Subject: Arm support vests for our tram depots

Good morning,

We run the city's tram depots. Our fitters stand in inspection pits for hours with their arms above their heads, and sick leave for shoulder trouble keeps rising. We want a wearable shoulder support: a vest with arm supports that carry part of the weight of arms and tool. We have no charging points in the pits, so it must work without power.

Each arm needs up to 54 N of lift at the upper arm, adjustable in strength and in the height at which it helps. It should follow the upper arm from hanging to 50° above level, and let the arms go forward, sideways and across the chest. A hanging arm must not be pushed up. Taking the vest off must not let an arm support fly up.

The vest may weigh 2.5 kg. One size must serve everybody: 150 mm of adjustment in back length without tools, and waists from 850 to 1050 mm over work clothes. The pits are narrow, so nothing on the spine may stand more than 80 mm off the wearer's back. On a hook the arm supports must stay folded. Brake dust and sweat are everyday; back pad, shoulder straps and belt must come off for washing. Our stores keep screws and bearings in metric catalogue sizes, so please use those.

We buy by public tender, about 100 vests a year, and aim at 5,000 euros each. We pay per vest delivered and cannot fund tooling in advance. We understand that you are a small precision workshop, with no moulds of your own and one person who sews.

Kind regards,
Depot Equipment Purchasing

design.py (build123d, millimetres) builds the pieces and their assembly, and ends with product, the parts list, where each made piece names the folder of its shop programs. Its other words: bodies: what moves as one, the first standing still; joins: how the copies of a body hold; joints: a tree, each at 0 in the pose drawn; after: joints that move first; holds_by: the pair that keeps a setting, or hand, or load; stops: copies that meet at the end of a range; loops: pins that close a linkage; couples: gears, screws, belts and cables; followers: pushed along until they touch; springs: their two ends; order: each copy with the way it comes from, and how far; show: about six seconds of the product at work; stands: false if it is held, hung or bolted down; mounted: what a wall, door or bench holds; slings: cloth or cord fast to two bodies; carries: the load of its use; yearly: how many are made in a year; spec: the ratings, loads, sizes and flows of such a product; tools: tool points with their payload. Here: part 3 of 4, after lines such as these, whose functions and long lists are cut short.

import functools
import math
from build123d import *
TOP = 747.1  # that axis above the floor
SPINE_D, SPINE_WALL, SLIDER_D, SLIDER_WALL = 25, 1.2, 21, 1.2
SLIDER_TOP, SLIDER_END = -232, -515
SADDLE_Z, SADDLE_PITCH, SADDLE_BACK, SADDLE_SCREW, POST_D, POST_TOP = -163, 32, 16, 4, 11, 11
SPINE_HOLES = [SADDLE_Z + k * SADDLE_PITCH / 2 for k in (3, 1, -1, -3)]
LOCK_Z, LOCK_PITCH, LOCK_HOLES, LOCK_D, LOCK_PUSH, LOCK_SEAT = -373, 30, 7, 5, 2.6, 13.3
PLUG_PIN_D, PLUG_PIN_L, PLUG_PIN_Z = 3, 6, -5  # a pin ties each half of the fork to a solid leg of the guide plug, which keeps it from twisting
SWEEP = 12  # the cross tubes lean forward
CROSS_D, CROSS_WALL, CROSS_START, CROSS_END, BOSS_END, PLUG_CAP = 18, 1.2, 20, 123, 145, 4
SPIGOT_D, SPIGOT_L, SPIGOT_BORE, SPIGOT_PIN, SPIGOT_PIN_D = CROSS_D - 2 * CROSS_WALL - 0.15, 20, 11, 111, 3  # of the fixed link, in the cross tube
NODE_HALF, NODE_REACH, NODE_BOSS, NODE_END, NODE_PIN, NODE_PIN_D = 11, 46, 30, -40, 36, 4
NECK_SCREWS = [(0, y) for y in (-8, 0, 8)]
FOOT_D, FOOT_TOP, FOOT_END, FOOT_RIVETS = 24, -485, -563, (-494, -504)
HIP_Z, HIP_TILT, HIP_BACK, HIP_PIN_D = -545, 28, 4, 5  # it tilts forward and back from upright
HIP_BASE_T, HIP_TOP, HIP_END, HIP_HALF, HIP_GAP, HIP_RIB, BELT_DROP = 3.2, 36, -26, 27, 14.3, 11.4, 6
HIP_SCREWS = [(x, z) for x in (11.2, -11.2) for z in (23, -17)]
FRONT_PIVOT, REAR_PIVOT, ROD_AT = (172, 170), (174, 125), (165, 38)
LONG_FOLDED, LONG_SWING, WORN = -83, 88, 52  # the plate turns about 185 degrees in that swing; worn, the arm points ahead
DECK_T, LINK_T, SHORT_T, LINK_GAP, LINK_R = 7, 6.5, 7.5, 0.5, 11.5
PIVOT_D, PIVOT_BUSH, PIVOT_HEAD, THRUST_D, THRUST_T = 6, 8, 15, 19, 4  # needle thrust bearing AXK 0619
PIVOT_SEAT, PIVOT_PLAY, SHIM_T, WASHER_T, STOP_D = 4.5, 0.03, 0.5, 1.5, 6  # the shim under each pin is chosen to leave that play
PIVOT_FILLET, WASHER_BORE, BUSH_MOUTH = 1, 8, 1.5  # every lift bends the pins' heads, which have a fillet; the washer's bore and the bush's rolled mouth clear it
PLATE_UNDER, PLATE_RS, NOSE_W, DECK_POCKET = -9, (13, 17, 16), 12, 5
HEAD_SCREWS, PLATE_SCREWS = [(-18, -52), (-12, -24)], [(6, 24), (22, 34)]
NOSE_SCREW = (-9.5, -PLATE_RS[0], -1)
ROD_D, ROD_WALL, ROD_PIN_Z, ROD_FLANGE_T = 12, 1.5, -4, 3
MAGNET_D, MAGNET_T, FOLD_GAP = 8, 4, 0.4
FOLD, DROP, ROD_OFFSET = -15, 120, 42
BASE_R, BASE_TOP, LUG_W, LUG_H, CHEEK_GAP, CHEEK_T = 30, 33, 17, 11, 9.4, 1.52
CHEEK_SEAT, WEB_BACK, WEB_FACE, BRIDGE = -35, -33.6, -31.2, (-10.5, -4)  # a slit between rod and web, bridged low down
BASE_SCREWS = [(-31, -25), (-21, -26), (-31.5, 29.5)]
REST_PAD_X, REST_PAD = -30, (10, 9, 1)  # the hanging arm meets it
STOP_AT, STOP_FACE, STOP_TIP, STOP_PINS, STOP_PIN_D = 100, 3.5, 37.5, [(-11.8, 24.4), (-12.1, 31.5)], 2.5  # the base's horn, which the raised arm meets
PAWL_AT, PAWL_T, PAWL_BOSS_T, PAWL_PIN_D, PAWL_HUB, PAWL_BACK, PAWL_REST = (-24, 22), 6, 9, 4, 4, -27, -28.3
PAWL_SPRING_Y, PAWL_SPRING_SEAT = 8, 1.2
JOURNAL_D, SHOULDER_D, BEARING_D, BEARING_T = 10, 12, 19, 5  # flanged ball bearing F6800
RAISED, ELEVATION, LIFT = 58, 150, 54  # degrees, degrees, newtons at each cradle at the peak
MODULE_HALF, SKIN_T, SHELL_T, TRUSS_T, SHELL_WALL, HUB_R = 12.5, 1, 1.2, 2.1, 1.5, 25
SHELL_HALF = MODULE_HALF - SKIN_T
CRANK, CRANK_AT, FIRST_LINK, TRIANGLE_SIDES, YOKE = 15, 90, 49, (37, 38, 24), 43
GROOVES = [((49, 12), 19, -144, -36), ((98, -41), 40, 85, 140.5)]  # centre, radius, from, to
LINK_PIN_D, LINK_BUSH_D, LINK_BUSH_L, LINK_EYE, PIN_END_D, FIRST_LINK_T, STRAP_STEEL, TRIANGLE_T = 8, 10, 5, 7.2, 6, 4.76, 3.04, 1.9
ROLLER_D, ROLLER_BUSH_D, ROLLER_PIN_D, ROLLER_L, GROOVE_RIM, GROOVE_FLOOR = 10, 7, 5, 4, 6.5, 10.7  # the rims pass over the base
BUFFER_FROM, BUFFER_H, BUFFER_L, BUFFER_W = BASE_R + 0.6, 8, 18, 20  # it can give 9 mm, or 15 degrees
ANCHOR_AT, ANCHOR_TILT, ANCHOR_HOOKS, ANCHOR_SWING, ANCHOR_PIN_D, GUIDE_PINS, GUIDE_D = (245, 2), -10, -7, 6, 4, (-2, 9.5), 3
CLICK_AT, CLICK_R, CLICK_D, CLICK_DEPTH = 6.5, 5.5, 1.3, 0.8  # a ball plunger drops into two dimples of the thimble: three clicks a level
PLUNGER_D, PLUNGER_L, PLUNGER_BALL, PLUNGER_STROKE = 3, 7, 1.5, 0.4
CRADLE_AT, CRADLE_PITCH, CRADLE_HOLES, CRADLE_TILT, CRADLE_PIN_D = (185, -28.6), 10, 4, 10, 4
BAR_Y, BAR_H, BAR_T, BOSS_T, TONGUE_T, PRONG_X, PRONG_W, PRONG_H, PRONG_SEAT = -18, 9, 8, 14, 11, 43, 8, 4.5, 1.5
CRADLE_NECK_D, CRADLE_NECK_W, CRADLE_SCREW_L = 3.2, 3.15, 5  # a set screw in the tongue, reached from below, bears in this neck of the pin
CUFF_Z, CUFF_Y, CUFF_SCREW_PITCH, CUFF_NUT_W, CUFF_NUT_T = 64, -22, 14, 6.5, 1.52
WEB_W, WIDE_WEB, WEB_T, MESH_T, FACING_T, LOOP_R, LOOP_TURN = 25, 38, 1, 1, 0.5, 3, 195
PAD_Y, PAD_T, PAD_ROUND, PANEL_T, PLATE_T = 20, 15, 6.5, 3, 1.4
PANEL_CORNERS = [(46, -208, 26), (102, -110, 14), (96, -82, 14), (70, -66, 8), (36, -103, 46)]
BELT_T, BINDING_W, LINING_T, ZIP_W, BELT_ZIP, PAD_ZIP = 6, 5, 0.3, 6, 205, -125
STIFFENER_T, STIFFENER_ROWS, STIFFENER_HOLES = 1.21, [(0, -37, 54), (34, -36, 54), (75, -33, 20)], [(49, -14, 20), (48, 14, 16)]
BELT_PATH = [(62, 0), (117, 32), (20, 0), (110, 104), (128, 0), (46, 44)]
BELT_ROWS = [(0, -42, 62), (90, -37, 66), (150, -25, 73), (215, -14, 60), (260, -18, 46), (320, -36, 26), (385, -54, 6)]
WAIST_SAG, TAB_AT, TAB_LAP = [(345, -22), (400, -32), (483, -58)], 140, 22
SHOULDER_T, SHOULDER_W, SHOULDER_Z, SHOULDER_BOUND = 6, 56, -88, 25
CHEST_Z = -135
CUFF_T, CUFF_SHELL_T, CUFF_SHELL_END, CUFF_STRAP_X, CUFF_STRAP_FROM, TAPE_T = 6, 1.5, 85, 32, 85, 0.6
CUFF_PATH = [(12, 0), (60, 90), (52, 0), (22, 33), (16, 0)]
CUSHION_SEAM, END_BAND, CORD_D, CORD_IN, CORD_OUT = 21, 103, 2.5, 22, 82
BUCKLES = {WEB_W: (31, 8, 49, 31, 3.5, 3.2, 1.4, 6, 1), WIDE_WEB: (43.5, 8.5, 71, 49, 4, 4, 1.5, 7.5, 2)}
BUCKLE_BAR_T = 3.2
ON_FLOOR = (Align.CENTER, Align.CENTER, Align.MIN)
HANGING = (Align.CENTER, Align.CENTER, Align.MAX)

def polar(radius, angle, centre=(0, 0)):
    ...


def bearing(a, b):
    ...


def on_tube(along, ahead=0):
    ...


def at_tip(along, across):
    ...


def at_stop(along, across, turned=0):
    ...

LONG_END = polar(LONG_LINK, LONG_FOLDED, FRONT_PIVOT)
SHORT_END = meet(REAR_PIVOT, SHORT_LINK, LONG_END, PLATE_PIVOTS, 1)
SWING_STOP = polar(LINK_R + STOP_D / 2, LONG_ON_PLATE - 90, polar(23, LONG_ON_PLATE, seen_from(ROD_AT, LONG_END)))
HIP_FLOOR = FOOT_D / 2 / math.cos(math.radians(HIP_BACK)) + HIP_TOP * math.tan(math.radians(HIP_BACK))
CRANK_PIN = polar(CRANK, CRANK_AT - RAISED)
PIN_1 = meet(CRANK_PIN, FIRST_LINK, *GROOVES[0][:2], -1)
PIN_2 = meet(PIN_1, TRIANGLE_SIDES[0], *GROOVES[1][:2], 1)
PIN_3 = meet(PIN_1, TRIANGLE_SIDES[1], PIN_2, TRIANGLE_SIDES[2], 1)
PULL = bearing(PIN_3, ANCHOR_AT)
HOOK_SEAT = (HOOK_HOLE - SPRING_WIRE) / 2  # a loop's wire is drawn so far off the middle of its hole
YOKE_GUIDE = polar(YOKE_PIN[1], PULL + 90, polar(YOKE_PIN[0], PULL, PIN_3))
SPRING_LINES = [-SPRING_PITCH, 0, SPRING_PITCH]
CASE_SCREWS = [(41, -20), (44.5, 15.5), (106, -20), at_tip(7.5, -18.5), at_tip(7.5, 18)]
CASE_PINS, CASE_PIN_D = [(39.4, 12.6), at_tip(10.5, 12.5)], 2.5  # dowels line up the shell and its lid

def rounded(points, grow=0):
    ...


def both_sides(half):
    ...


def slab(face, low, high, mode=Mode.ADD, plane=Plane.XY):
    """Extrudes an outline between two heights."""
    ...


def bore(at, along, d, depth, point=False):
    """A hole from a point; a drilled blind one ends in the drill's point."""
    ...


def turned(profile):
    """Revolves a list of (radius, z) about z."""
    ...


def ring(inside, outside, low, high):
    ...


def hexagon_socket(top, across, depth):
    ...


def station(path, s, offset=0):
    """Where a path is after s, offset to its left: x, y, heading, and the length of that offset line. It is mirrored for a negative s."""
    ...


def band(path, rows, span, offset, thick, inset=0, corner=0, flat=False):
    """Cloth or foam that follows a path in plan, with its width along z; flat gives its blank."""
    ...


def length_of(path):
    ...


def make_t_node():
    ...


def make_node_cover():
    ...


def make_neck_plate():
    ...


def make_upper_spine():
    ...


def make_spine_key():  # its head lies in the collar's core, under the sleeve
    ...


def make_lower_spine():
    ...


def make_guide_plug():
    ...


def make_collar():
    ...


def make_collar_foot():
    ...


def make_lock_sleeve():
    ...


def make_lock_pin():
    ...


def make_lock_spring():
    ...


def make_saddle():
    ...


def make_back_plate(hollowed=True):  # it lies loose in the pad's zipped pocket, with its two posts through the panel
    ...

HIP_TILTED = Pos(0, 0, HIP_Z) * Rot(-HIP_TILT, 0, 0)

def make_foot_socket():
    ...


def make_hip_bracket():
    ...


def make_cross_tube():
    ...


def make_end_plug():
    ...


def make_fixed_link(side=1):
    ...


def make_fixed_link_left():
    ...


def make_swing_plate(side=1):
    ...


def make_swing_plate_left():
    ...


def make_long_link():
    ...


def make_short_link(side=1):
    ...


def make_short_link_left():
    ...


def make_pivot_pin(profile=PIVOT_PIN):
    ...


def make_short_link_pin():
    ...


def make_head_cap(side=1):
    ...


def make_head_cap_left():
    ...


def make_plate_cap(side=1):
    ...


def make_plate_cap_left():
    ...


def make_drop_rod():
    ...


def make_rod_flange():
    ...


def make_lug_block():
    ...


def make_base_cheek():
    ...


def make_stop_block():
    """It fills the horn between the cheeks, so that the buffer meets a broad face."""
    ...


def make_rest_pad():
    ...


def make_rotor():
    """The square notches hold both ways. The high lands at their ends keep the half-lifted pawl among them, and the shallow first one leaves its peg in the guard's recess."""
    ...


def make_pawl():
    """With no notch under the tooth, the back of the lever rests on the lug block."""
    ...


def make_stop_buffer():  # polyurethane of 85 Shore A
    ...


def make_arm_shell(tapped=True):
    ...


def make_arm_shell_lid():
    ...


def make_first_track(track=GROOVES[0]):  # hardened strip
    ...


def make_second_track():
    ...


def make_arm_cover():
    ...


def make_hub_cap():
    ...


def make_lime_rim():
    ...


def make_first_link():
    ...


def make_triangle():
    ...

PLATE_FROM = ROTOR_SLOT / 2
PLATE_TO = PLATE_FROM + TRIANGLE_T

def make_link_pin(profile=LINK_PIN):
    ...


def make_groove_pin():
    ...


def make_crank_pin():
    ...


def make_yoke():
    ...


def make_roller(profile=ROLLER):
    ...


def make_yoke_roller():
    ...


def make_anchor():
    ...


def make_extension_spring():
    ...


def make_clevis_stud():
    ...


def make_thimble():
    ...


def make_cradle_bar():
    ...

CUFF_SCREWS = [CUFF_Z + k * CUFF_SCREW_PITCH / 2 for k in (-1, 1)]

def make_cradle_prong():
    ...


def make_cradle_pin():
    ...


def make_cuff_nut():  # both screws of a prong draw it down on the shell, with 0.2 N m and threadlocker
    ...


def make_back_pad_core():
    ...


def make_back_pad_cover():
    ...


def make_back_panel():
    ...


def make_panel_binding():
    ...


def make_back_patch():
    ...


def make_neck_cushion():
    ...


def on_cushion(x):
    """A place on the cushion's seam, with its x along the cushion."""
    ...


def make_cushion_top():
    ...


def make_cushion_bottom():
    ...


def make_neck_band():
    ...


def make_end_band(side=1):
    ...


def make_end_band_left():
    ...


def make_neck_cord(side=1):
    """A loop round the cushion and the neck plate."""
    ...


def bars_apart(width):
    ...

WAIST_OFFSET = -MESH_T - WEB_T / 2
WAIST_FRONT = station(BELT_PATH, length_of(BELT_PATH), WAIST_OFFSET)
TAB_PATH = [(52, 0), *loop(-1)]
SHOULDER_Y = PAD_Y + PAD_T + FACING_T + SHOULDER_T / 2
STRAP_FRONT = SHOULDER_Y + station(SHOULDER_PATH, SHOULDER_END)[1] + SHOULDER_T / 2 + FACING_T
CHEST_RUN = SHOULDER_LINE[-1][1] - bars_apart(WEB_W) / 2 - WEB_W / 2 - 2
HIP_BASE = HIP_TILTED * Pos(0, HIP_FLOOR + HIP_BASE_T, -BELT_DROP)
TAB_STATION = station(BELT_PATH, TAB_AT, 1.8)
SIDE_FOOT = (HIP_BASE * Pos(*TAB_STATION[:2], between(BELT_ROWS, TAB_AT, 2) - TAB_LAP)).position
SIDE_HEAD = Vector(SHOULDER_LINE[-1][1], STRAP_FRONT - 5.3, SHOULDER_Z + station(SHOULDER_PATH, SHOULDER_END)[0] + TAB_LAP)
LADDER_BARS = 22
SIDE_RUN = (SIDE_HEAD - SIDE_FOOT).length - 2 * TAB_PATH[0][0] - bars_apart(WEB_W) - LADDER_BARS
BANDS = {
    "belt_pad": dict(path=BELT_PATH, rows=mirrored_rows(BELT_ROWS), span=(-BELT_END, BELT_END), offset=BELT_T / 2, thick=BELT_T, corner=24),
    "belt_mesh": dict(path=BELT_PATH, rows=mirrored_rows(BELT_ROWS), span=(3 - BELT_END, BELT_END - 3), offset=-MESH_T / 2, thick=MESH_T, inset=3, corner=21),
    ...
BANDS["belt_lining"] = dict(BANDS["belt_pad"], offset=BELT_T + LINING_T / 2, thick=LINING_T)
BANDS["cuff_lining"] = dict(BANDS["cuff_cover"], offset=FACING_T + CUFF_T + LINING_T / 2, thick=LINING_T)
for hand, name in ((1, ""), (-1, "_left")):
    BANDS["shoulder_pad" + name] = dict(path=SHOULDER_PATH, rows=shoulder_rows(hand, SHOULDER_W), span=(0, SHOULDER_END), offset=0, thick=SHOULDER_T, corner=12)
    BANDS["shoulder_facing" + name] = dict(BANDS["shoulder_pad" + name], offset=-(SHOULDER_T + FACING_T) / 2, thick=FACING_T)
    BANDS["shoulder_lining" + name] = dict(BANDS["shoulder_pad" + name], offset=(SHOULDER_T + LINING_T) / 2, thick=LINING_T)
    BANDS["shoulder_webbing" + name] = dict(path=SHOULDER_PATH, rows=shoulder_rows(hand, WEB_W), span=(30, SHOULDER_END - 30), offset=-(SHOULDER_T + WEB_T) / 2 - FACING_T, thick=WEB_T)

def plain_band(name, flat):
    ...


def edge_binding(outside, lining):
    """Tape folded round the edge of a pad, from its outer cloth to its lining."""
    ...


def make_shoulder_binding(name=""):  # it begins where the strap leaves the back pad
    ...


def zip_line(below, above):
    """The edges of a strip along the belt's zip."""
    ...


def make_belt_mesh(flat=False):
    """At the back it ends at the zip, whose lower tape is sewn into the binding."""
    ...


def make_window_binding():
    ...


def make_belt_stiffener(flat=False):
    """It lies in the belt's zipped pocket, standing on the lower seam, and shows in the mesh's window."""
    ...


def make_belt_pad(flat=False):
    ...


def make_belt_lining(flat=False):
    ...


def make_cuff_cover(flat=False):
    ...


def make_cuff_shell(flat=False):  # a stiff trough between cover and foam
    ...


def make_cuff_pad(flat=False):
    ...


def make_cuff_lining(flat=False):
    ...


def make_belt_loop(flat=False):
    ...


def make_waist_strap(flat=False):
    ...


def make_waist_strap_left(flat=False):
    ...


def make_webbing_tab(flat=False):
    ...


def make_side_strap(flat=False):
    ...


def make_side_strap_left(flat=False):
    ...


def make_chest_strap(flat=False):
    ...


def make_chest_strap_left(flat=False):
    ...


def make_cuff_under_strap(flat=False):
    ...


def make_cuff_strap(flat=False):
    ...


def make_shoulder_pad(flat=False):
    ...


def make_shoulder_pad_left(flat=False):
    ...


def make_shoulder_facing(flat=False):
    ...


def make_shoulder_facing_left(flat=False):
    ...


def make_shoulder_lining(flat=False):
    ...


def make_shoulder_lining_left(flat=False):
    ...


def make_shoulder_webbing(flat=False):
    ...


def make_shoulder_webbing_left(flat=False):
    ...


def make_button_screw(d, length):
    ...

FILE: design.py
def make_countersunk_screw(length):
    with BuildPart() as screw:
        turned([(0, -length), (1.2, -length), (1.5, 0.3 - length), (1.5, -1.86), (3.36, 0), (0, 0)])
        hexagon_socket(0, 2, 1.3)
    return screw.part


def make_tapping_screw():
    with BuildPart() as screw:
        turned([(0, -9.5), (0.3, -9.5), (1.45, -7.2), (1.45, 0), (2.75, 0), (2.75, 1.4), (1.8, 2.4), (0, 2.4)])
    return screw.part


def make_dowel(d, length):
    with BuildPart() as dowel:
        Cylinder(d / 2, length, align=ON_FLOOR)
        chamfer(dowel.edges().filter_by(GeomType.CIRCLE), 0.1 * d)
    return dowel.part


def make_ring(inside, outside, low, high):
    with BuildPart() as part:
        ring(inside, outside, low, high)
    return part.part


def make_flanged_ring(inside, outside, flange, length, mouth=0):
    with BuildPart() as part:
        ring(inside, outside, 1 - length, 0)
        ring(inside, flange, 0, 1)
        if mouth:
            fillet(part.edges().filter_by(GeomType.CIRCLE).group_by(Axis.Z)[-1].sort_by(SortBy.RADIUS)[0], mouth)
    return part.part


def make_magnet():
    with BuildPart() as magnet:
        Cylinder(MAGNET_D / 2, MAGNET_T, align=ON_FLOOR)
        chamfer(magnet.edges().filter_by(GeomType.CIRCLE), 0.15)
    return magnet.part


def make_wrapped_bush(inside, outside, length):
    with BuildPart() as bush:
        Cylinder(outside / 2, length, align=ON_FLOOR)
        chamfer(bush.edges().filter_by(GeomType.CIRCLE), 0.5, 0.5 * math.tan(math.radians(20)), reference=bush.faces().filter_by(GeomType.CYLINDER)[0])
        Hole(inside / 2)
        chamfer(bush.edges().filter_by(GeomType.CIRCLE).filter_by(lambda e: abs(e.radius - inside / 2) < 0.01), 0.15)
        with Locations((0, -outside / 2, 0)):
            Box(0.1 + 0.008 * outside, outside, 3 * length, mode=Mode.SUBTRACT)  # the joint
    return bush.part


def make_set_screw(length):
    with BuildPart() as screw:
        turned([(0, -length), (1.15, -length), (1.5, 0.35 - length), (1.5, 0), (0, 0)])
        hexagon_socket(0, 1.5, 1.95)
    return screw.part


def make_thin_nut():
    with BuildPart() as nut:
        with BuildSketch():
            RegularPolygon(2.75, 6, major_radius=False)
            Circle(1.5, mode=Mode.SUBTRACT)
        extrude(amount=1.5)
    return nut.part


def make_plunger_body():
    with BuildPart() as body:
        with Locations((0, 0, -PLUNGER_L)):
            Cylinder(PLUNGER_D / 2, PLUNGER_L, align=ON_FLOOR)
        chamfer(body.edges().filter_by(GeomType.CIRCLE), 0.24)
        bore((0, 0, 0), (0, 0, -1), PLUNGER_BALL - 0.05, 0.1)  # rolled in, it keeps the ball
        bore((0, 0, -0.1), (0, 0, -1), PLUNGER_BALL + 0.1, 0.6 * PLUNGER_L)
        with Locations((0, 0, -PLUNGER_L)):
            Box(2 * PLUNGER_D, 0.4, 0.5, align=ON_FLOOR, mode=Mode.SUBTRACT)
    return body.part


def make_plunger_ball():
    with BuildPart() as ball:
        with Locations((0, 0, PLUNGER_STROKE - PLUNGER_BALL / 2)):
            Sphere(PLUNGER_BALL / 2)
    return ball.part


RIVET_D, RIVET_HEAD, RIVET_RIM, RIVET_CROWN, RIVET_BULB, MANDREL_D = 3, 6.3, 0.45, 1.3, 4.3, 2
RIVET_GRIP = (FOOT_D - SLIDER_D) / 2 + SLIDER_WALL + 0.2


def make_rivet_body():
    hole, back = MANDREL_D / 2, -RIVET_GRIP
    with BuildPart() as body:
        with BuildSketch(Plane.XZ):
            with BuildLine():
                Polyline((RIVET_HEAD / 2, RIVET_RIM), (RIVET_HEAD / 2, 0), (RIVET_D / 2, 0), (RIVET_D / 2, back))
                Spline((RIVET_D / 2, back), (RIVET_BULB / 2, back - 0.4 * RIVET_D), (0.54 * RIVET_D, back - RIVET_D), tangents=((1, 0), (-0.2, -1)))  # swollen by the mandrel
                Polyline((0.54 * RIVET_D, back - RIVET_D), (hole, back - RIVET_D), (hole, RIVET_CROWN))
                ThreePointArc((hole, RIVET_CROWN), (0.32 * RIVET_HEAD, RIVET_RIM + 0.72 * (RIVET_CROWN - RIVET_RIM)), (RIVET_HEAD / 2, RIVET_RIM))
            make_face()
        revolve(axis=Axis.Z)
    return body.part


def make_rivet_mandrel():
    top, tail = 0.3 * RIVET_CROWN, -RIVET_GRIP - RIVET_D
    with BuildPart() as mandrel:
        with Locations((0, 0, tail)):
            Cylinder(MANDREL_D / 2, top - tail, align=ON_FLOOR)
            Cylinder(0.46 * RIVET_D, 0.4 * RIVET_D, align=HANGING)
        fillet(mandrel.edges().group_by(Axis.Z)[0], 0.25 * RIVET_D)
    return mandrel.part


def buckle_bars(strap, end, inward, slots):
    """Slots for the webbing at one end of a buckle, and the thin bars between them."""
    _, thick, _, _, slot, bar, *_ = BUCKLES[strap]
    with Locations(*[(end + inward * (bar + slot / 2 + k * (bar + slot)), 0) for k in range(slots)]):
        Box(slot, strap + 1, 3 * thick, mode=Mode.SUBTRACT)
    with Locations(*[(end + inward * slots * (bar + slot) / 2, 0, thick / 2 + k * (thick + BUCKLE_BAR_T) / 2) for k in (1, -1)]):
        Box(slots * (bar + slot), strap + 1, thick, mode=Mode.SUBTRACT)


def make_buckle_socket(strap):
    wide, thick, _, long, slot, bar, wall, mouth, slots = BUCKLES[strap]
    deep = long - 0.6 * bar - slots * (bar + slot)
    with BuildPart() as socket:
        with BuildSketch():
            with Locations((-long / 2, 0)):
                RectangleRounded(long, wide, 0.1 * wide)
            with Locations(*[(-mouth - 0.45 * (deep - mouth), k * wide * 0.62) for k in (1, -1)]):  # bays where fingers reach the prongs
                Ellipse(0.42 * (deep - mouth), 0.27 * wide, mode=Mode.SUBTRACT)
        extrude(amount=thick)
        with BuildSketch(Plane.XZ):
            Polygon((0, 0), (0, thick), (-deep * 0.7, thick), (-long, 0.72 * thick), (-long, 0.28 * thick), (-deep * 0.7, 0), align=None)
        extrude(amount=wide, both=True, mode=Mode.INTERSECT)
        fillet(socket.faces().sort_by(Axis.Z)[-1].edges() + socket.faces().sort_by(Axis.Z)[0].edges(), 0.06 * thick)
        with Locations((-deep / 2, 0, thick / 2)):
            Box(deep, 0.84 * wide, thick - 2 * wall, mode=Mode.SUBTRACT)
        with Locations((-mouth - 0.43 * (deep - mouth), 0, thick / 2)):
            Box(0.86 * (deep - mouth), wide + 1, thick - 2 * wall, mode=Mode.SUBTRACT)
        buckle_bars(strap, -long, 1, slots)
    return socket.part


def make_buckle_plug(strap):
    wide, thick, whole, long, slot, bar, wall, mouth, slots = BUCKLES[strap]
    tip, outside, prong, stem = long - 0.6 * bar - slots * (bar + slot) - 1, whole - long, 0.42 * wide - 0.2, 0.33 * wide - 0.2
    with BuildPart() as plug:
        with BuildSketch(Plane.XY.offset(wall + 0.2)):
            for k in (-1, 1):  # prongs, each with a shoulder behind the socket's mouth
                with BuildLine():
                    Polyline((1, k * stem), (1, k * prong), (-mouth - 0.2, k * prong), (-mouth - 0.2, k * wide / 2))
                    Spline((-mouth - 0.2, k * wide / 2), (-(mouth + tip) / 2, k * 0.47 * wide), (-tip, k * 0.24 * wide))
                    Polyline((-tip, k * 0.24 * wide), (-tip, k * 0.17 * wide), (-(mouth + tip) / 2, k * stem), (1, k * stem))
                make_face()
            with Locations((1 - tip * 0.42, 0)):
                Rectangle(tip * 0.84, 0.12 * wide)
        extrude(amount=thick - 2 * wall - 0.4)
        with BuildSketch(Plane.XZ):
            Polygon((0.1, 0), (0.1, thick), (0.2 * outside, thick), (outside, 0.7 * thick), (outside, 0.3 * thick), (0.2 * outside, 0), align=None)
        extrude(amount=wide / 2, both=True)
        fillet(plug.edges().group_by(Axis.X)[-1].filter_by(Axis.Z), 0.1 * wide)
        buckle_bars(strap, outside, -1, 2)
    return plug.part


def make_ladder_lock():
    with BuildPart() as lock:
        slab(rounded([(-1.6, -15.5, 3), (LADDER_BARS + 1.6, -15.5, 3), (LADDER_BARS + 1.6, 15.5, 3), (-1.6, 15.5, 3)]), -BUCKLE_BAR_T / 2, BUCKLE_BAR_T / 2)
        with Locations((5.5, 0), (LADDER_BARS - 5.5, 0)):
            Box(7.8, WEB_W + 1, 4, mode=Mode.SUBTRACT)
    return lock.part


def zip_slider(plane):
    with Locations(plane):
        Box(11, 9, 3, align=ON_FLOOR)
        with Locations((11, 0, 2)):
            Box(16, 5, 1.2, align=ON_FLOOR)


def make_belt_zip():
    """Its sliders meet in the middle, where the upper tape is cut for the window."""
    middle = BELT_ROWS[0][1] + BINDING_W + ZIP_W / 2
    with BuildPart() as zipper:
        add(band(BELT_PATH, zip_line(ZIP_W / 2, ZIP_W / 2), (-BELT_ZIP, BELT_ZIP), -MESH_T - 1, 2))
        with Locations((0, 0, middle)):
            Box(6, 10, ZIP_W, align=ON_FLOOR, mode=Mode.SUBTRACT)
        for k in (1, -1):
            zip_slider(Plane((9 * k, -MESH_T - 1, middle), (k, 0, 0), (0, -1, 0)))
    return zipper.part


def make_pad_zip():
    """It joins the panel's lower edges to the cover, and shuts the back plate's pocket."""
    with BuildPart() as zipper:
        slab(rounded(both_sides(PANEL_CORNERS), ZIP_W), 0, 2)
        slab(rounded(both_sides(PANEL_CORNERS)), 0, 2, Mode.SUBTRACT)
        split(bisect_by=Plane.XZ.offset(-PAD_ZIP))
        for k in (1, -1):
            zip_slider(Plane((14 * k, PANEL_CORNERS[0][1] - ZIP_W / 2 - 1.5, 1), (k, 0, 0), (0, 0, 1)))
    return zipper.part


# Places. Side 1 is the wearer's right, -1 the left; the right one's copies come first.
SIDES = (1, -1)
FRAME = Pos(0, 0, TOP)
HIP = FRAME * HIP_TILTED
BELT = FRAME * HIP_BASE
FACING_BACK, FACING_FRONT, UPSIDE_DOWN = Rot(90, 0, 0), Rot(-90, 0, 0), Rot(180, 0, 0)
ALONG_X = Rot(0, 90, 0)
SHOULDER = FRAME * Plane((0, SHOULDER_Y, SHOULDER_Z), (0, 0, 1), (-1, 0, 0)).location


def plan(side, point, z=0, angle=0):
    return FRAME * Pos(side * point[0], point[1], z) * Rot(0, 0, angle if side > 0 else 180 - angle)


def upright(side, origin, point=(0, 0), z=0):
    return FRAME * Pos(side * (origin[0] + point[0]), origin[1] + point[1], z)


def tube_at(side, along=0):
    return plan(side, on_tube(along), 0, SWEEP) * ALONG_X


def pivots(side):
    """The deck's faces at the four pivots, z toward the link: long link first."""
    return [plan(side, p, DECK_T) for p in (FRONT_PIVOT, LONG_END)] + [plan(side, p) * UPSIDE_DOWN for p in (REAR_PIVOT, SHORT_END)]


def rod_at(side, z=0):
    return plan(side, ROD_AT, z, FOLD)


def base(side, point=(0, 0), z=0):
    return rod_at(side, -DROP) * Pos(ROD_OFFSET, 0, 0) * FACING_BACK * Pos(*point, z)


def arm(side, point=(0, 0), z=0, angle=0):
    return base(side) * Rot(0, 0, RAISED) * Pos(*point, z) * Rot(0, 0, angle)


def faces_of(place, z):
    """The two faces at z either side of a place, each looking outward."""
    return [place * UPSIDE_DOWN * Pos(0, 0, z), place * Pos(0, 0, z)]


def outer_face(side, place, z):
    return faces_of(place, z)[side > 0]


def tip_axis(side):
    return arm(side, ANCHOR_AT, 0, ANCHOR_TILT) * ALONG_X


def plunger(side):
    """The plunger's nose, z toward the thimble."""
    return outer_face(side, arm(side, at_tip(CLICK_AT, 0)), CLICK_R + 0.1) * UPSIDE_DOWN


def spring_ends(side, line):
    return arm(side, PIN_3, 0, PULL) * Pos(YOKE + HOOK_SEAT, line), arm(side, ANCHOR_AT, 0, PULL) * Pos(ANCHOR_HOOKS - HOOK_SEAT, line)


def cradle(side):
    return arm(side, CRADLE_AT, 0, CRADLE_TILT) * Rot(0, 180 * (side > 0), 0)


def cuff(side):
    return arm(side, CRADLE_AT, -side * CUFF_Z, CRADLE_TILT) * Pos(0, CUFF_Y) * ALONG_X


def cuff_strap_at(side, outer):
    """The outer strap rises from the wing beside the module and lies on the tape of the under one."""
    x, y, heading, _ = station(CUFF_PATH, CUFF_STRAP_FROM)
    return cuff(side) * Pos(0, (WEB_T + 2 * TAPE_T) * outer, CUFF_STRAP_X) * Rot(0, 180 * ((side > 0) == outer), 0) * Pos(x, y) * Rot(0, 0, heading)


def side_line(side, along=0):
    """The line of a side strap, from the belt to the shoulder strap: x up the strap, y toward the wearer."""
    foot, head = (Vector(side * p.X, p.Y, p.Z) for p in (SIDE_FOOT, SIDE_HEAD))
    inward = (Rot(-HIP_TILT, 0, 0) * Pos(*polar(1, 90 + side * TAB_STATION[2]))).position
    return FRAME * Plane(foot, head - foot, (head - foot).cross(inward)).location * Pos(along, 0, 0)


LOW_BAR = TAB_PATH[0][0]
HIGH_BAR = LOW_BAR + bars_apart(WEB_W)
LADDER_AT = HIGH_BAR + SIDE_RUN


def strap_start(place):
    """Puts a side strap so that its first loop lies round the bar at that place."""
    x, y, heading, _ = station(BANDS["side_strap"]["path"], length_of(BANDS["side_strap"]["path"][:2]))
    return place * Pos(0, -LOOP_R) * Rot(0, 0, -heading) * Pos(-x, -y)


def buckle_at(place, strap):
    """A buckle whose socket's bar lies at that place, flat to its y."""
    _, thick, _, long, _, bar, *_ = BUCKLES[strap]
    return place * Pos(long - bar / 2, thick / 2) * FACING_BACK


WAIST = BELT * Pos(0, WAIST_FRONT[1] + LOOP_R, WAIST_SAG[-1][1])
CHEST = FRAME * Pos(0, STRAP_FRONT + WEB_T / 2 + LOOP_R, CHEST_Z)
CHEST_START = Pos(-CHEST_RUN - bars_apart(WEB_W) / 2, -LOOP_R)
SIDE_BUCKLES = [buckle_at(side_line(s, LOW_BAR) * Pos(0, -LOOP_R), WEB_W) for s in SIDES]
CHEST_BUCKLE = buckle_at(CHEST * Pos(-bars_apart(WEB_W) / 2, 0), WEB_W)
WAIST_BUCKLE = buckle_at(WAIST * Pos(-bars_apart(WIDE_WEB) / 2, 0), WIDE_WEB)


if __name__ == "__main__":
    cuff_cover, cuff_shell, cuff_pad, cuff_strap, cuff_under_strap = make_cuff_cover(), make_cuff_shell(), make_cuff_pad(), make_cuff_strap(), make_cuff_under_strap()
    hook_tape, loop_tape, belt_loop, webbing_tab = plain_band("hook_tape", False), plain_band("loop_tape", False), make_belt_loop(), make_webbing_tab()
    cross_tube, end_plug, magnet, small_spring, plug_pin = make_cross_tube(), make_end_plug(), make_magnet(), make_lock_spring(), make_dowel(PLUG_PIN_D, PLUG_PIN_L)
    node_pin, spigot_pin, rod_pin, lug_pin, case_pin = make_dowel(NODE_PIN_D, 22), make_dowel(SPIGOT_PIN_D, 18), make_dowel(3, 24), make_dowel(3, 16), make_dowel(CASE_PIN_D, 22)
    stop_pin, pawl_pin, guide_pin, anchor_pin = make_dowel(STOP_D, 14), make_dowel(PAWL_PIN_D, 12), make_dowel(GUIDE_D, 22), make_dowel(ANCHOR_PIN_D, 22)
    short_screw, case_screw, cap_screw = make_countersunk_screw(8), make_countersunk_screw(20), make_tapping_screw()
    rivet_body, rivet_mandrel, thin_nut, set_screw = make_rivet_body(), make_rivet_mandrel(), make_thin_nut(), make_set_screw(CRADLE_SCREW_L)
    saddle_screw, hub_screw, prong_screw = make_button_screw(4, 35), make_button_screw(4, 8), make_button_screw(4, 14)
    cheek_screw, nose_screw, cuff_screw = make_button_screw(3, 6), make_button_screw(4, 6), make_button_screw(3, 8)
    hub_washer, short_link_bush, plunger_body, plunger_ball = make_ring(4.3, 12, 0, 1), make_wrapped_bush(PIVOT_D, PIVOT_BUSH, 4), make_plunger_body(), make_plunger_ball()
    stop_block, horn_pin, rest_pad, first_track, second_track = make_stop_block(), make_dowel(STOP_PIN_D, 12), make_rest_pad(), make_first_track(), make_second_track()
    cuff_nut, cuff_lining, cuff_binding = make_cuff_nut(), make_cuff_lining(), edge_binding("cuff_cover", "cuff_lining")
    thrust_race, thrust_cage = make_ring(PIVOT_D, THRUST_D, 0, 1), make_ring(PIVOT_D, THRUST_D, 1, THRUST_T)
    pivot_bush, pivot_shim, thrust_washer = make_flanged_ring(PIVOT_D, PIVOT_BUSH, 12, 4, BUSH_MOUTH), make_ring(3.06, PIVOT_D, 0, SHIM_T), make_ring(WASHER_BORE, PIVOT_HEAD, 0, WASHER_T)
    link_bush, roller_bush = make_wrapped_bush(LINK_PIN_D, LINK_BUSH_D, LINK_BUSH_L), make_wrapped_bush(ROLLER_PIN_D, ROLLER_BUSH_D, ROLLER_L)
    short_link_pin, crank_pin, link_pin, groove_pin, yoke_roller = make_short_link_pin(), make_crank_pin(), make_link_pin(), make_groove_pin(), make_yoke_roller()
    inner_ring, outer_ring = make_ring(JOURNAL_D, 14.4, 1 - BEARING_T, 1), make_flanged_ring(14.5, BEARING_D, BEARING_D + 2, BEARING_T)
    long_link, pivot_pin, drop_rod, rod_flange = make_long_link(), make_pivot_pin(), make_drop_rod(), make_rod_flange()

    lug_block, base_cheek, rotor, pawl, stop_buffer = make_lug_block(), make_base_cheek(), make_rotor(), make_pawl(), make_stop_buffer()
    arm_shell, arm_shell_lid, arm_cover, hub_cap, lime_rim = make_arm_shell(), make_arm_shell_lid(), make_arm_cover(), make_hub_cap(), make_lime_rim()
    first_link, triangle, yoke, anchor, roller = make_first_link(), make_triangle(), make_yoke(), make_anchor(), make_roller()
    extension_spring, clevis_stud, thimble = make_extension_spring(), make_clevis_stud(), make_thimble()
    cradle_bar, cradle_prong, cradle_pin, pad_cover = make_cradle_bar(), make_cradle_prong(), make_cradle_pin(), make_back_pad_cover()
    buckle_socket, buckle_plug, ladder_lock = make_buckle_socket(WEB_W), make_buckle_plug(WEB_W), make_ladder_lock()
    pad = FRAME * Pos(0, PAD_Y + PAD_T / 2, 0) * FACING_BACK
    assembly = Compound(children=[
        FRAME * make_t_node(),  # T-node-1
        FRAME * make_node_cover(),  # Node cover-1
        FRAME * make_neck_plate(),  # Neck plate-1
        *[FRAME * Pos(x, y, NODE_HALF) * short_screw for x, y in NECK_SCREWS],  # Neck screw
        FRAME * make_upper_spine(),  # Upper spine-1
        FRAME * make_lower_spine(),  # Lower spine-1
        FRAME * Pos(0, 0, SLIDER_TOP) * make_guide_plug(),  # Guide plug-1
        *[FRAME * Pos(s * SLIDER_D / 2, 0, SLIDER_TOP + PLUG_PIN_Z) * Rot(0, -90 * s, 0) * plug_pin for s in SIDES],  # Plug pin
        FRAME * make_spine_key(),  # Spine key-1
        FRAME * make_collar(),  # Collar-1
        FRAME * make_collar_foot(),  # Collar foot-1
        FRAME * make_lock_sleeve(),  # Lock sleeve-1
        FRAME * Pos(0, 0, LOCK_Z) * FACING_FRONT * make_lock_pin(),  # Lock pin-1
        *[base(s, (WEB_FACE - PAWL_SPRING_SEAT, PAWL_SPRING_Y)) * ALONG_X * small_spring for s in SIDES],  # Lock spring
        FRAME * Pos(0, -LOCK_SEAT, LOCK_Z) * FACING_BACK * small_spring,  # Lock spring-3
        FRAME * Pos(0, 0, SADDLE_Z) * make_saddle(),  # Saddle-1
        FRAME * Pos(0, 0, SADDLE_Z) * make_back_plate(),  # Back plate-1
        *[FRAME * Pos(0, -SADDLE_BACK, z) * FACING_BACK * saddle_screw for z in SPINE_HOLES[1:3]],  # Saddle screw
        FRAME * make_foot_socket(),  # Foot socket-1
        *[FRAME * Pos(0, -FOOT_D / 2, z) * FACING_BACK * rivet_body for z in FOOT_RIVETS],  # Foot rivet
        *[FRAME * Pos(0, -FOOT_D / 2, z) * FACING_BACK * rivet_mandrel for z in FOOT_RIVETS],  # Rivet mandrel
        HIP * make_hip_bracket(),  # Hip bracket-1
        HIP * Pos(-25, 0, 0) * ALONG_X * make_dowel(HIP_PIN_D, 50),  # Hip pin-1
        *[HIP * Pos(x, HIP_FLOOR, z) * FACING_BACK * cheek_screw for x, z in HIP_SCREWS],  # Belt screw
        *[HIP * Pos(x, HIP_FLOOR + HIP_BASE_T + STIFFENER_T, z) * FACING_FRONT * thin_nut for x, z in HIP_SCREWS],  # Belt nut
        *[tube_at(s) * cross_tube for s in SIDES],  # Cross tube
        *[plan(s, on_tube(NODE_PIN), -NODE_HALF) * node_pin for s in SIDES],  # Node pin
        *[plan(s, on_tube(SPIGOT_PIN), -CROSS_D / 2) * spigot_pin for s in SIDES],  # Spigot pin
        *[tube_at(s, BOSS_END) * end_plug for s in SIDES],  # End plug
        *[tube_at(s, BOSS_END + PLUG_CAP + gap) * magnet for s in SIDES for gap in (-MAGNET_T - 0.1, FOLD_GAP + 0.1)],  # Magnet
        upright(1, FRONT_PIVOT) * make_fixed_link(),  # Fixed link-1
        upright(-1, FRONT_PIVOT) * make_fixed_link_left(),  # Fixed link left-1
        upright(1, FRONT_PIVOT) * make_head_cap(),  # Head cap-1
        upright(-1, FRONT_PIVOT) * make_head_cap_left(),  # Head cap left-1
        upright(1, ROD_AT) * make_swing_plate(),  # Swing plate-1
        upright(-1, ROD_AT) * make_swing_plate_left(),  # Swing plate left-1
        upright(1, ROD_AT) * make_plate_cap(),  # Plate cap-1
        upright(-1, ROD_AT) * make_plate_cap_left(),  # Plate cap left-1
        *[upright(s, ROD_AT, NOSE_SCREW[:2], NOSE_SCREW[2]) * FACING_BACK * nose_screw for s in SIDES],  # Nose screw
        *[upright(s, o, p, DECK_POCKET) * UPSIDE_DOWN * cap_screw for s in SIDES for o, places in ((FRONT_PIVOT, HEAD_SCREWS), (ROD_AT, PLATE_SCREWS)) for p in places],  # Cap screw
        *[plan(s, FRONT_PIVOT, DECK_T + LINK_GAP, LONG_FOLDED) * long_link for s in SIDES],  # Long link
        plan(1, REAR_PIVOT, -LINK_GAP, bearing(REAR_PIVOT, SHORT_END)) * UPSIDE_DOWN * make_short_link(),  # Short link-1
        plan(-1, REAR_PIVOT, -LINK_GAP, bearing(REAR_PIVOT, SHORT_END)) * UPSIDE_DOWN * make_short_link_left(),  # Short link left-1
        *[place * thrust_race for s in SIDES for place in pivots(s)],  # Thrust race
        *[place * thrust_cage for s in SIDES for place in pivots(s)],  # Thrust cage
        *[place * Pos(0, 0, -PIVOT_SEAT) * pivot_shim for s in SIDES for place in pivots(s)],  # Pivot shim
        *[place * Pos(0, 0, LINK_GAP + LINK_T) * pivot_bush for s in SIDES for place in pivots(s)[:2]],  # Pivot bush
        *[place * pivot_pin for s in SIDES for place in pivots(s)[:2]],  # Pivot pin
        *[place * Pos(0, 0, THRUST_T) * short_link_bush for s in SIDES for place in pivots(s)[2:]],  # Short link bush
        *[place * Pos(0, 0, LINK_GAP + SHORT_T) * thrust_washer for s in SIDES for place in pivots(s)[2:]],  # Thrust washer
        *[place * short_link_pin for s in SIDES for place in pivots(s)[2:]],  # Short link pin
        *[place * Pos(0, 0, -DECK_T) * UPSIDE_DOWN * short_screw for s in SIDES for place in pivots(s)],  # Pivot screw
        *[upright(s, ROD_AT, SWING_STOP) * stop_pin for s in SIDES],  # Swing stop
        *[rod_at(s) * drop_rod for s in SIDES],  # Drop rod
        *[rod_at(s, PLATE_UNDER) * rod_flange for s in SIDES],  # Rod flange
        *[rod_at(s, ROD_PIN_Z) * FACING_BACK * Pos(0, 0, -12) * rod_pin for s in SIDES],  # Rod pin
        *[base(s, (-ROD_OFFSET, LUG_H / 2 - BASE_R), -8) * lug_pin for s in SIDES],  # Lug pin
        *[base(s) * lug_block for s in SIDES],  # Lug block
        *[base(s, z=z) * base_cheek for s in SIDES for z in (-CHEEK_GAP / 2 - CHEEK_T, CHEEK_GAP / 2)],  # Base cheek
        *[faces_of(base(s, p), CHEEK_GAP / 2 + CHEEK_T)[k] * cheek_screw for s in SIDES for k in (0, 1) for p in BASE_SCREWS],  # Cheek screw
        *[base(s, PAWL_AT, -6) * pawl_pin for s in SIDES],  # Pawl pin
        *[base(s) * pawl for s in SIDES],  # Pawl
        *[base(s) * stop_block for s in SIDES],  # Stop block
        *[base(s, p, -6) * horn_pin for s in SIDES for p in STOP_PINS],  # Horn pin
        *[base(s, (REST_PAD_X, -BASE_R)) * FACING_BACK * rest_pad for s in SIDES],  # Rest pad
        *[base(s, at_stop(BUFFER_FROM + BUFFER_H / 2, STOP_FACE - BUFFER_L / 2)) * Rot(0, 0, STOP_AT) * stop_buffer for s in SIDES],  # Stop buffer
        *[base(s) * rotor for s in SIDES],  # Rotor
        *[arm(s, CRANK_PIN) * crank_pin for s in SIDES],  # Crank pin
        *[arm(s, PIN_3) * link_pin for s in SIDES],  # Link pin
        *[place * UPSIDE_DOWN * inner_ring for s in SIDES for place in faces_of(base(s), SHELL_HALF - BEARING_T + 1)],  # Bearing inner ring
        *[place * UPSIDE_DOWN * outer_ring for s in SIDES for place in faces_of(base(s), SHELL_HALF - BEARING_T + 1)],  # Bearing outer ring
        *[place * hub_washer for s in SIDES for place in faces_of(base(s), SHELL_HALF)],  # Hub washer
        *[place * hub_screw for s in SIDES for place in faces_of(base(s), SHELL_HALF + 1)],  # Hub screw
        *[arm(s) * arm_shell for s in SIDES],  # Arm shell
        *[arm(s) * arm_shell_lid for s in SIDES],  # Arm shell lid
        *[arm(s, GROOVES[0][0], z, GROOVES[0][2]) * first_track for s in SIDES for z in (-GROOVE_FLOOR, GROOVE_RIM)],  # First track
        *[arm(s, GROOVES[1][0], z, GROOVES[1][2]) * second_track for s in SIDES for z in (-GROOVE_FLOOR, GROOVE_RIM)],  # Second track
        *[arm(s, p, SHELL_HALF) * case_screw for s in SIDES for p in CASE_SCREWS],  # Case screw
        *[arm(s, p, -11) * case_pin for s in SIDES for p in CASE_PINS],  # Case pin
        *[arm(s, z=z) * arm_cover for s in SIDES for z in (-MODULE_HALF, SHELL_HALF)],  # Arm cover
        *[outer_face(s, arm(s), MODULE_HALF) * hub_cap for s in SIDES],  # Hub cap
        *[arm(s) * lime_rim for s in SIDES],  # Lime rim
        *[arm(s, CRANK_PIN, 0, bearing(CRANK_PIN, PIN_1)) * first_link for s in SIDES],  # First link
        *[arm(s, p, -LINK_BUSH_L / 2) * link_bush for s in SIDES for p in (CRANK_PIN, PIN_1, PIN_3)],  # Link bush
        *[arm(s, PIN_1, z, bearing(PIN_1, PIN_2)) * triangle for s in SIDES for z in (-PLATE_TO, PLATE_FROM)],  # Triangle
        *[arm(s, p) * groove_pin for s in SIDES for p in (PIN_1, PIN_2)],  # Groove pin
        *[place * roller for s in SIDES for p in (PIN_1, PIN_2) for place in faces_of(arm(s, p), GROOVE_RIM)],  # Roller
        *[place * roller_bush for s in SIDES for p in (PIN_1, PIN_2) for place in faces_of(arm(s, p), GROOVE_RIM)],  # Roller bush
        *[arm(s, PIN_3, 0, PULL) * yoke for s in SIDES],  # Yoke
        *[arm(s, YOKE_GUIDE, -11) * guide_pin for s in SIDES],  # Yoke pin
        *[place * yoke_roller for s in SIDES for place in faces_of(arm(s, YOKE_GUIDE), STRAP_STEEL / 2 + 0.1)],  # Yoke roller
        *[spring_ends(s, line)[0] * ALONG_X * extension_spring for s in SIDES for line in SPRING_LINES],  # Extension spring
        *[arm(s, ANCHOR_AT, 0, PULL) * anchor for s in SIDES],  # Anchor
        *[arm(s, ANCHOR_AT, -11, PULL) * Pos(GUIDE_PINS[0], k * GUIDE_PINS[1]) * guide_pin for s in SIDES for k in (1, -1)],  # Guide pin
        *[arm(s, ANCHOR_AT, -11) * anchor_pin for s in SIDES],  # Anchor pin
        *[tip_axis(s) * clevis_stud for s in SIDES],  # Clevis stud
        *[tip_axis(s) * thimble for s in SIDES],  # Thimble
        *[plunger(s) * plunger_body for s in SIDES],  # Plunger body
        *[plunger(s) * plunger_ball for s in SIDES],  # Plunger ball
        *[cradle(s) * cradle_bar for s in SIDES],  # Cradle bar
        *[cradle(s) * Pos(x, 0) * Rot(0, -90, 0) * cradle_prong for s in SIDES for x in (PRONG_X, -PRONG_X)],  # Cradle prong
        *[cradle(s) * Pos(x, BAR_Y, -BAR_T / 2) * UPSIDE_DOWN * prong_screw for s in SIDES for x in (PRONG_X, -PRONG_X)],  # Prong screw
        *[outer_face(s, arm(s, CRADLE_AT), 0) * cradle_pin for s in SIDES],  # Cradle pin
        *[cradle(s) * Pos(0, -CRADLE_NECK_D / 2 - CRADLE_SCREW_L) * FACING_BACK * set_screw for s in SIDES],  # Cradle screw
        *[cuff(s) * cuff_cover for s in SIDES],  # Cuff cover
        *[cuff(s) * cuff_shell for s in SIDES],  # Cuff shell
        *[cradle(s) * Pos(x, CUFF_Y + FACING_T + CUFF_SHELL_T, CUFF_Z) * FACING_FRONT * Rot(0, 0, 90) * cuff_nut for s in SIDES for x in (PRONG_X, -PRONG_X)],  # Cuff nut
        *[cradle(s) * Pos(x, CUFF_Y - PRONG_H, z) * FACING_BACK * cuff_screw for s in SIDES for x in (PRONG_X, -PRONG_X) for z in CUFF_SCREWS],  # Cuff screw
        *[cuff(s) * cuff_pad for s in SIDES],  # Cuff pad
        *[cuff(s) * cuff_lining for s in SIDES],  # Cuff lining
        *[cuff(s) * cuff_binding for s in SIDES],  # Cuff binding
        *[cuff_strap_at(s, False) * cuff_under_strap for s in SIDES],  # Cuff under strap
        *[cuff_strap_at(s, False) * loop_tape for s in SIDES],  # Loop tape
        *[cuff_strap_at(s, True) * hook_tape for s in SIDES],  # Hook tape
        *[cuff_strap_at(s, True) * cuff_strap for s in SIDES],  # Cuff strap
        pad * make_back_pad_core(),  # Back pad core-1
        *[pad * Rot(0, turn, 0) * pad_cover for turn in (0, 180)],  # Back pad cover
        pad * Pos(0, 0, PAD_T / 2) * make_back_panel(),  # Back panel-1
        pad * Pos(0, SADDLE_Z, PAD_T / 2 + PANEL_T) * make_back_patch(),  # Back patch-1
        pad * Pos(0, 0, PAD_T / 2 + PANEL_T) * make_panel_binding(),  # Panel binding-1
        pad * Pos(0, 0, PAD_T / 2) * make_pad_zip(),  # Back pad zip-1
        FRAME * make_neck_cushion(),  # Neck cushion-1
        FRAME * make_cushion_top(),  # Cushion top-1
        FRAME * make_cushion_bottom(),  # Cushion bottom-1
        FRAME * make_neck_band(),  # Neck band-1
        FRAME * on_cushion(END_BAND) * make_end_band(),  # End band-1
        FRAME * on_cushion(-END_BAND) * make_end_band_left(),  # End band left-1
        FRAME * make_neck_cord(),  # Neck cord-1
        FRAME * make_neck_cord(-1),  # Neck cord left-1
        SHOULDER * make_shoulder_pad(),  # Shoulder pad-1
        SHOULDER * make_shoulder_pad_left(),  # Shoulder pad left-1
        SHOULDER * make_shoulder_facing(),  # Shoulder facing-1
        SHOULDER * make_shoulder_facing_left(),  # Shoulder facing left-1
        SHOULDER * make_shoulder_lining(),  # Shoulder lining-1
        SHOULDER * make_shoulder_lining_left(),  # Shoulder lining left-1
        SHOULDER * make_shoulder_binding(),  # Shoulder binding-1
        SHOULDER * make_shoulder_binding("_left"),  # Shoulder binding left-1
        SHOULDER * make_shoulder_webbing(),  # Shoulder webbing-1
        SHOULDER * make_shoulder_webbing_left(),  # Shoulder webbing left-1
        CHEST * Rot(0, 180, 0) * CHEST_START * make_chest_strap(),  # Chest strap-1
        CHEST * CHEST_START * make_chest_strap_left(),  # Chest strap left-1
        BELT * make_belt_pad(),  # Belt pad-1
        BELT * make_belt_lining(),  # Belt lining-1
        BELT * edge_binding("belt_mesh", "belt_lining"),  # Belt binding-1
        BELT * make_belt_mesh(),  # Belt mesh-1
        BELT * make_belt_stiffener(),  # Belt stiffener-1
        BELT * Pos(0, -MESH_T, 0) * FACING_BACK * make_window_binding(),  # Window binding-1
        BELT * make_belt_zip(),  # Belt zip-1
        *[BELT * Pos(0, 0, 18) * Rot(0, 90 - 90 * s, 0) * belt_loop for s in SIDES],  # Belt loop
        BELT * Pos(0, WAIST_OFFSET, 0) * make_waist_strap(),  # Waist strap-1
        BELT * Pos(0, WAIST_OFFSET, 0) * make_waist_strap_left(),  # Waist strap left-1
        WAIST_BUCKLE * make_buckle_socket(WIDE_WEB),  # Waist buckle socket-1
        WAIST_BUCKLE * make_buckle_plug(WIDE_WEB),  # Waist buckle plug-1
        *[place * buckle_socket for place in (*SIDE_BUCKLES, CHEST_BUCKLE)],  # Buckle socket
        *[place * buckle_plug for place in (*SIDE_BUCKLES, CHEST_BUCKLE)],  # Buckle plug
        *[side_line(s) * webbing_tab for s in SIDES],  # Webbing tab
        *[side_line(s, LADDER_AT + LADDER_BARS + TAB_PATH[0][0]) * Rot(0, 180, 0) * webbing_tab for s in SIDES],  # Webbing tab
        *[side_line(s, LADDER_AT) * Pos(0, -LOOP_R) * FACING_BACK * ladder_lock for s in SIDES],  # Ladder lock
        strap_start(side_line(1, HIGH_BAR) * Pos(0, -LOOP_R)) * make_side_strap(),  # Side strap-1
        strap_start(side_line(-1, HIGH_BAR) * Pos(0, -LOOP_R)) * make_side_strap_left(),  # Side strap left-1
    ])


BLACK, SLATE, GREY, MESH, WEBBING = "#1c1c1f anodised", "#2b2c30 anodised", "#45464c plastic", "#2c2b31 fabric", "#202024 fabric"
AL6, AL7, ALLOY = "aluminium 6061-T6", "aluminium 7075-T6", "alloy steel 42CrMo4"


def made(name, material, finish, **more):
    return {name: {"folder": name.lower().replace(" ", "_").replace("-", "_"), "material": material, "finish": finish, **more}}


def bought(name, what, finish="steel", **more):
    return {name: {"bought": what, "finish": finish, **more}}


def thread(male, d, pitch, start, end):
    return {"male": male, "d": d, "pitch": pitch, "from": list(start), "to": list(end)}


def hard_pin(name, d, length):
    return bought(name, f"hardened dowel pin {d} m6 x {length}, ISO 8734", material="bearing steel", grams=round(7.85e-3 * math.pi * d**2 / 4 * length, 1))


def spot(place):
    return [round(v, 3) for v in place.position]


def way(place, *direction):
    return [round(v, 5) for v in (place * Pos(*direction)).position - place.position]


def hinge(name, on, moves, place, span=None, axis=(0, 0, 1), **more):
    return {"name": name, "type": "hinge", "on": on, "moves": moves, "at": spot(place), "axis": way(place, *axis), **({"range": span} if span else {}), **more}


def put(copies, direction=None, travel=40, **more):
    return {"put": [copies] if isinstance(copies, str) else copies, **({"from": direction, "travel": travel} if direction else {}), **more}


def group(name, steps, direction, travel=60, **more):
    return [{"group": name, "steps": steps}, put("@" + name, direction, travel, **more)]


UP, DOWN, FORE, AFT = [0, 0, 1], [0, 0, -1], [0, 1, 0], [0, -1, 0]
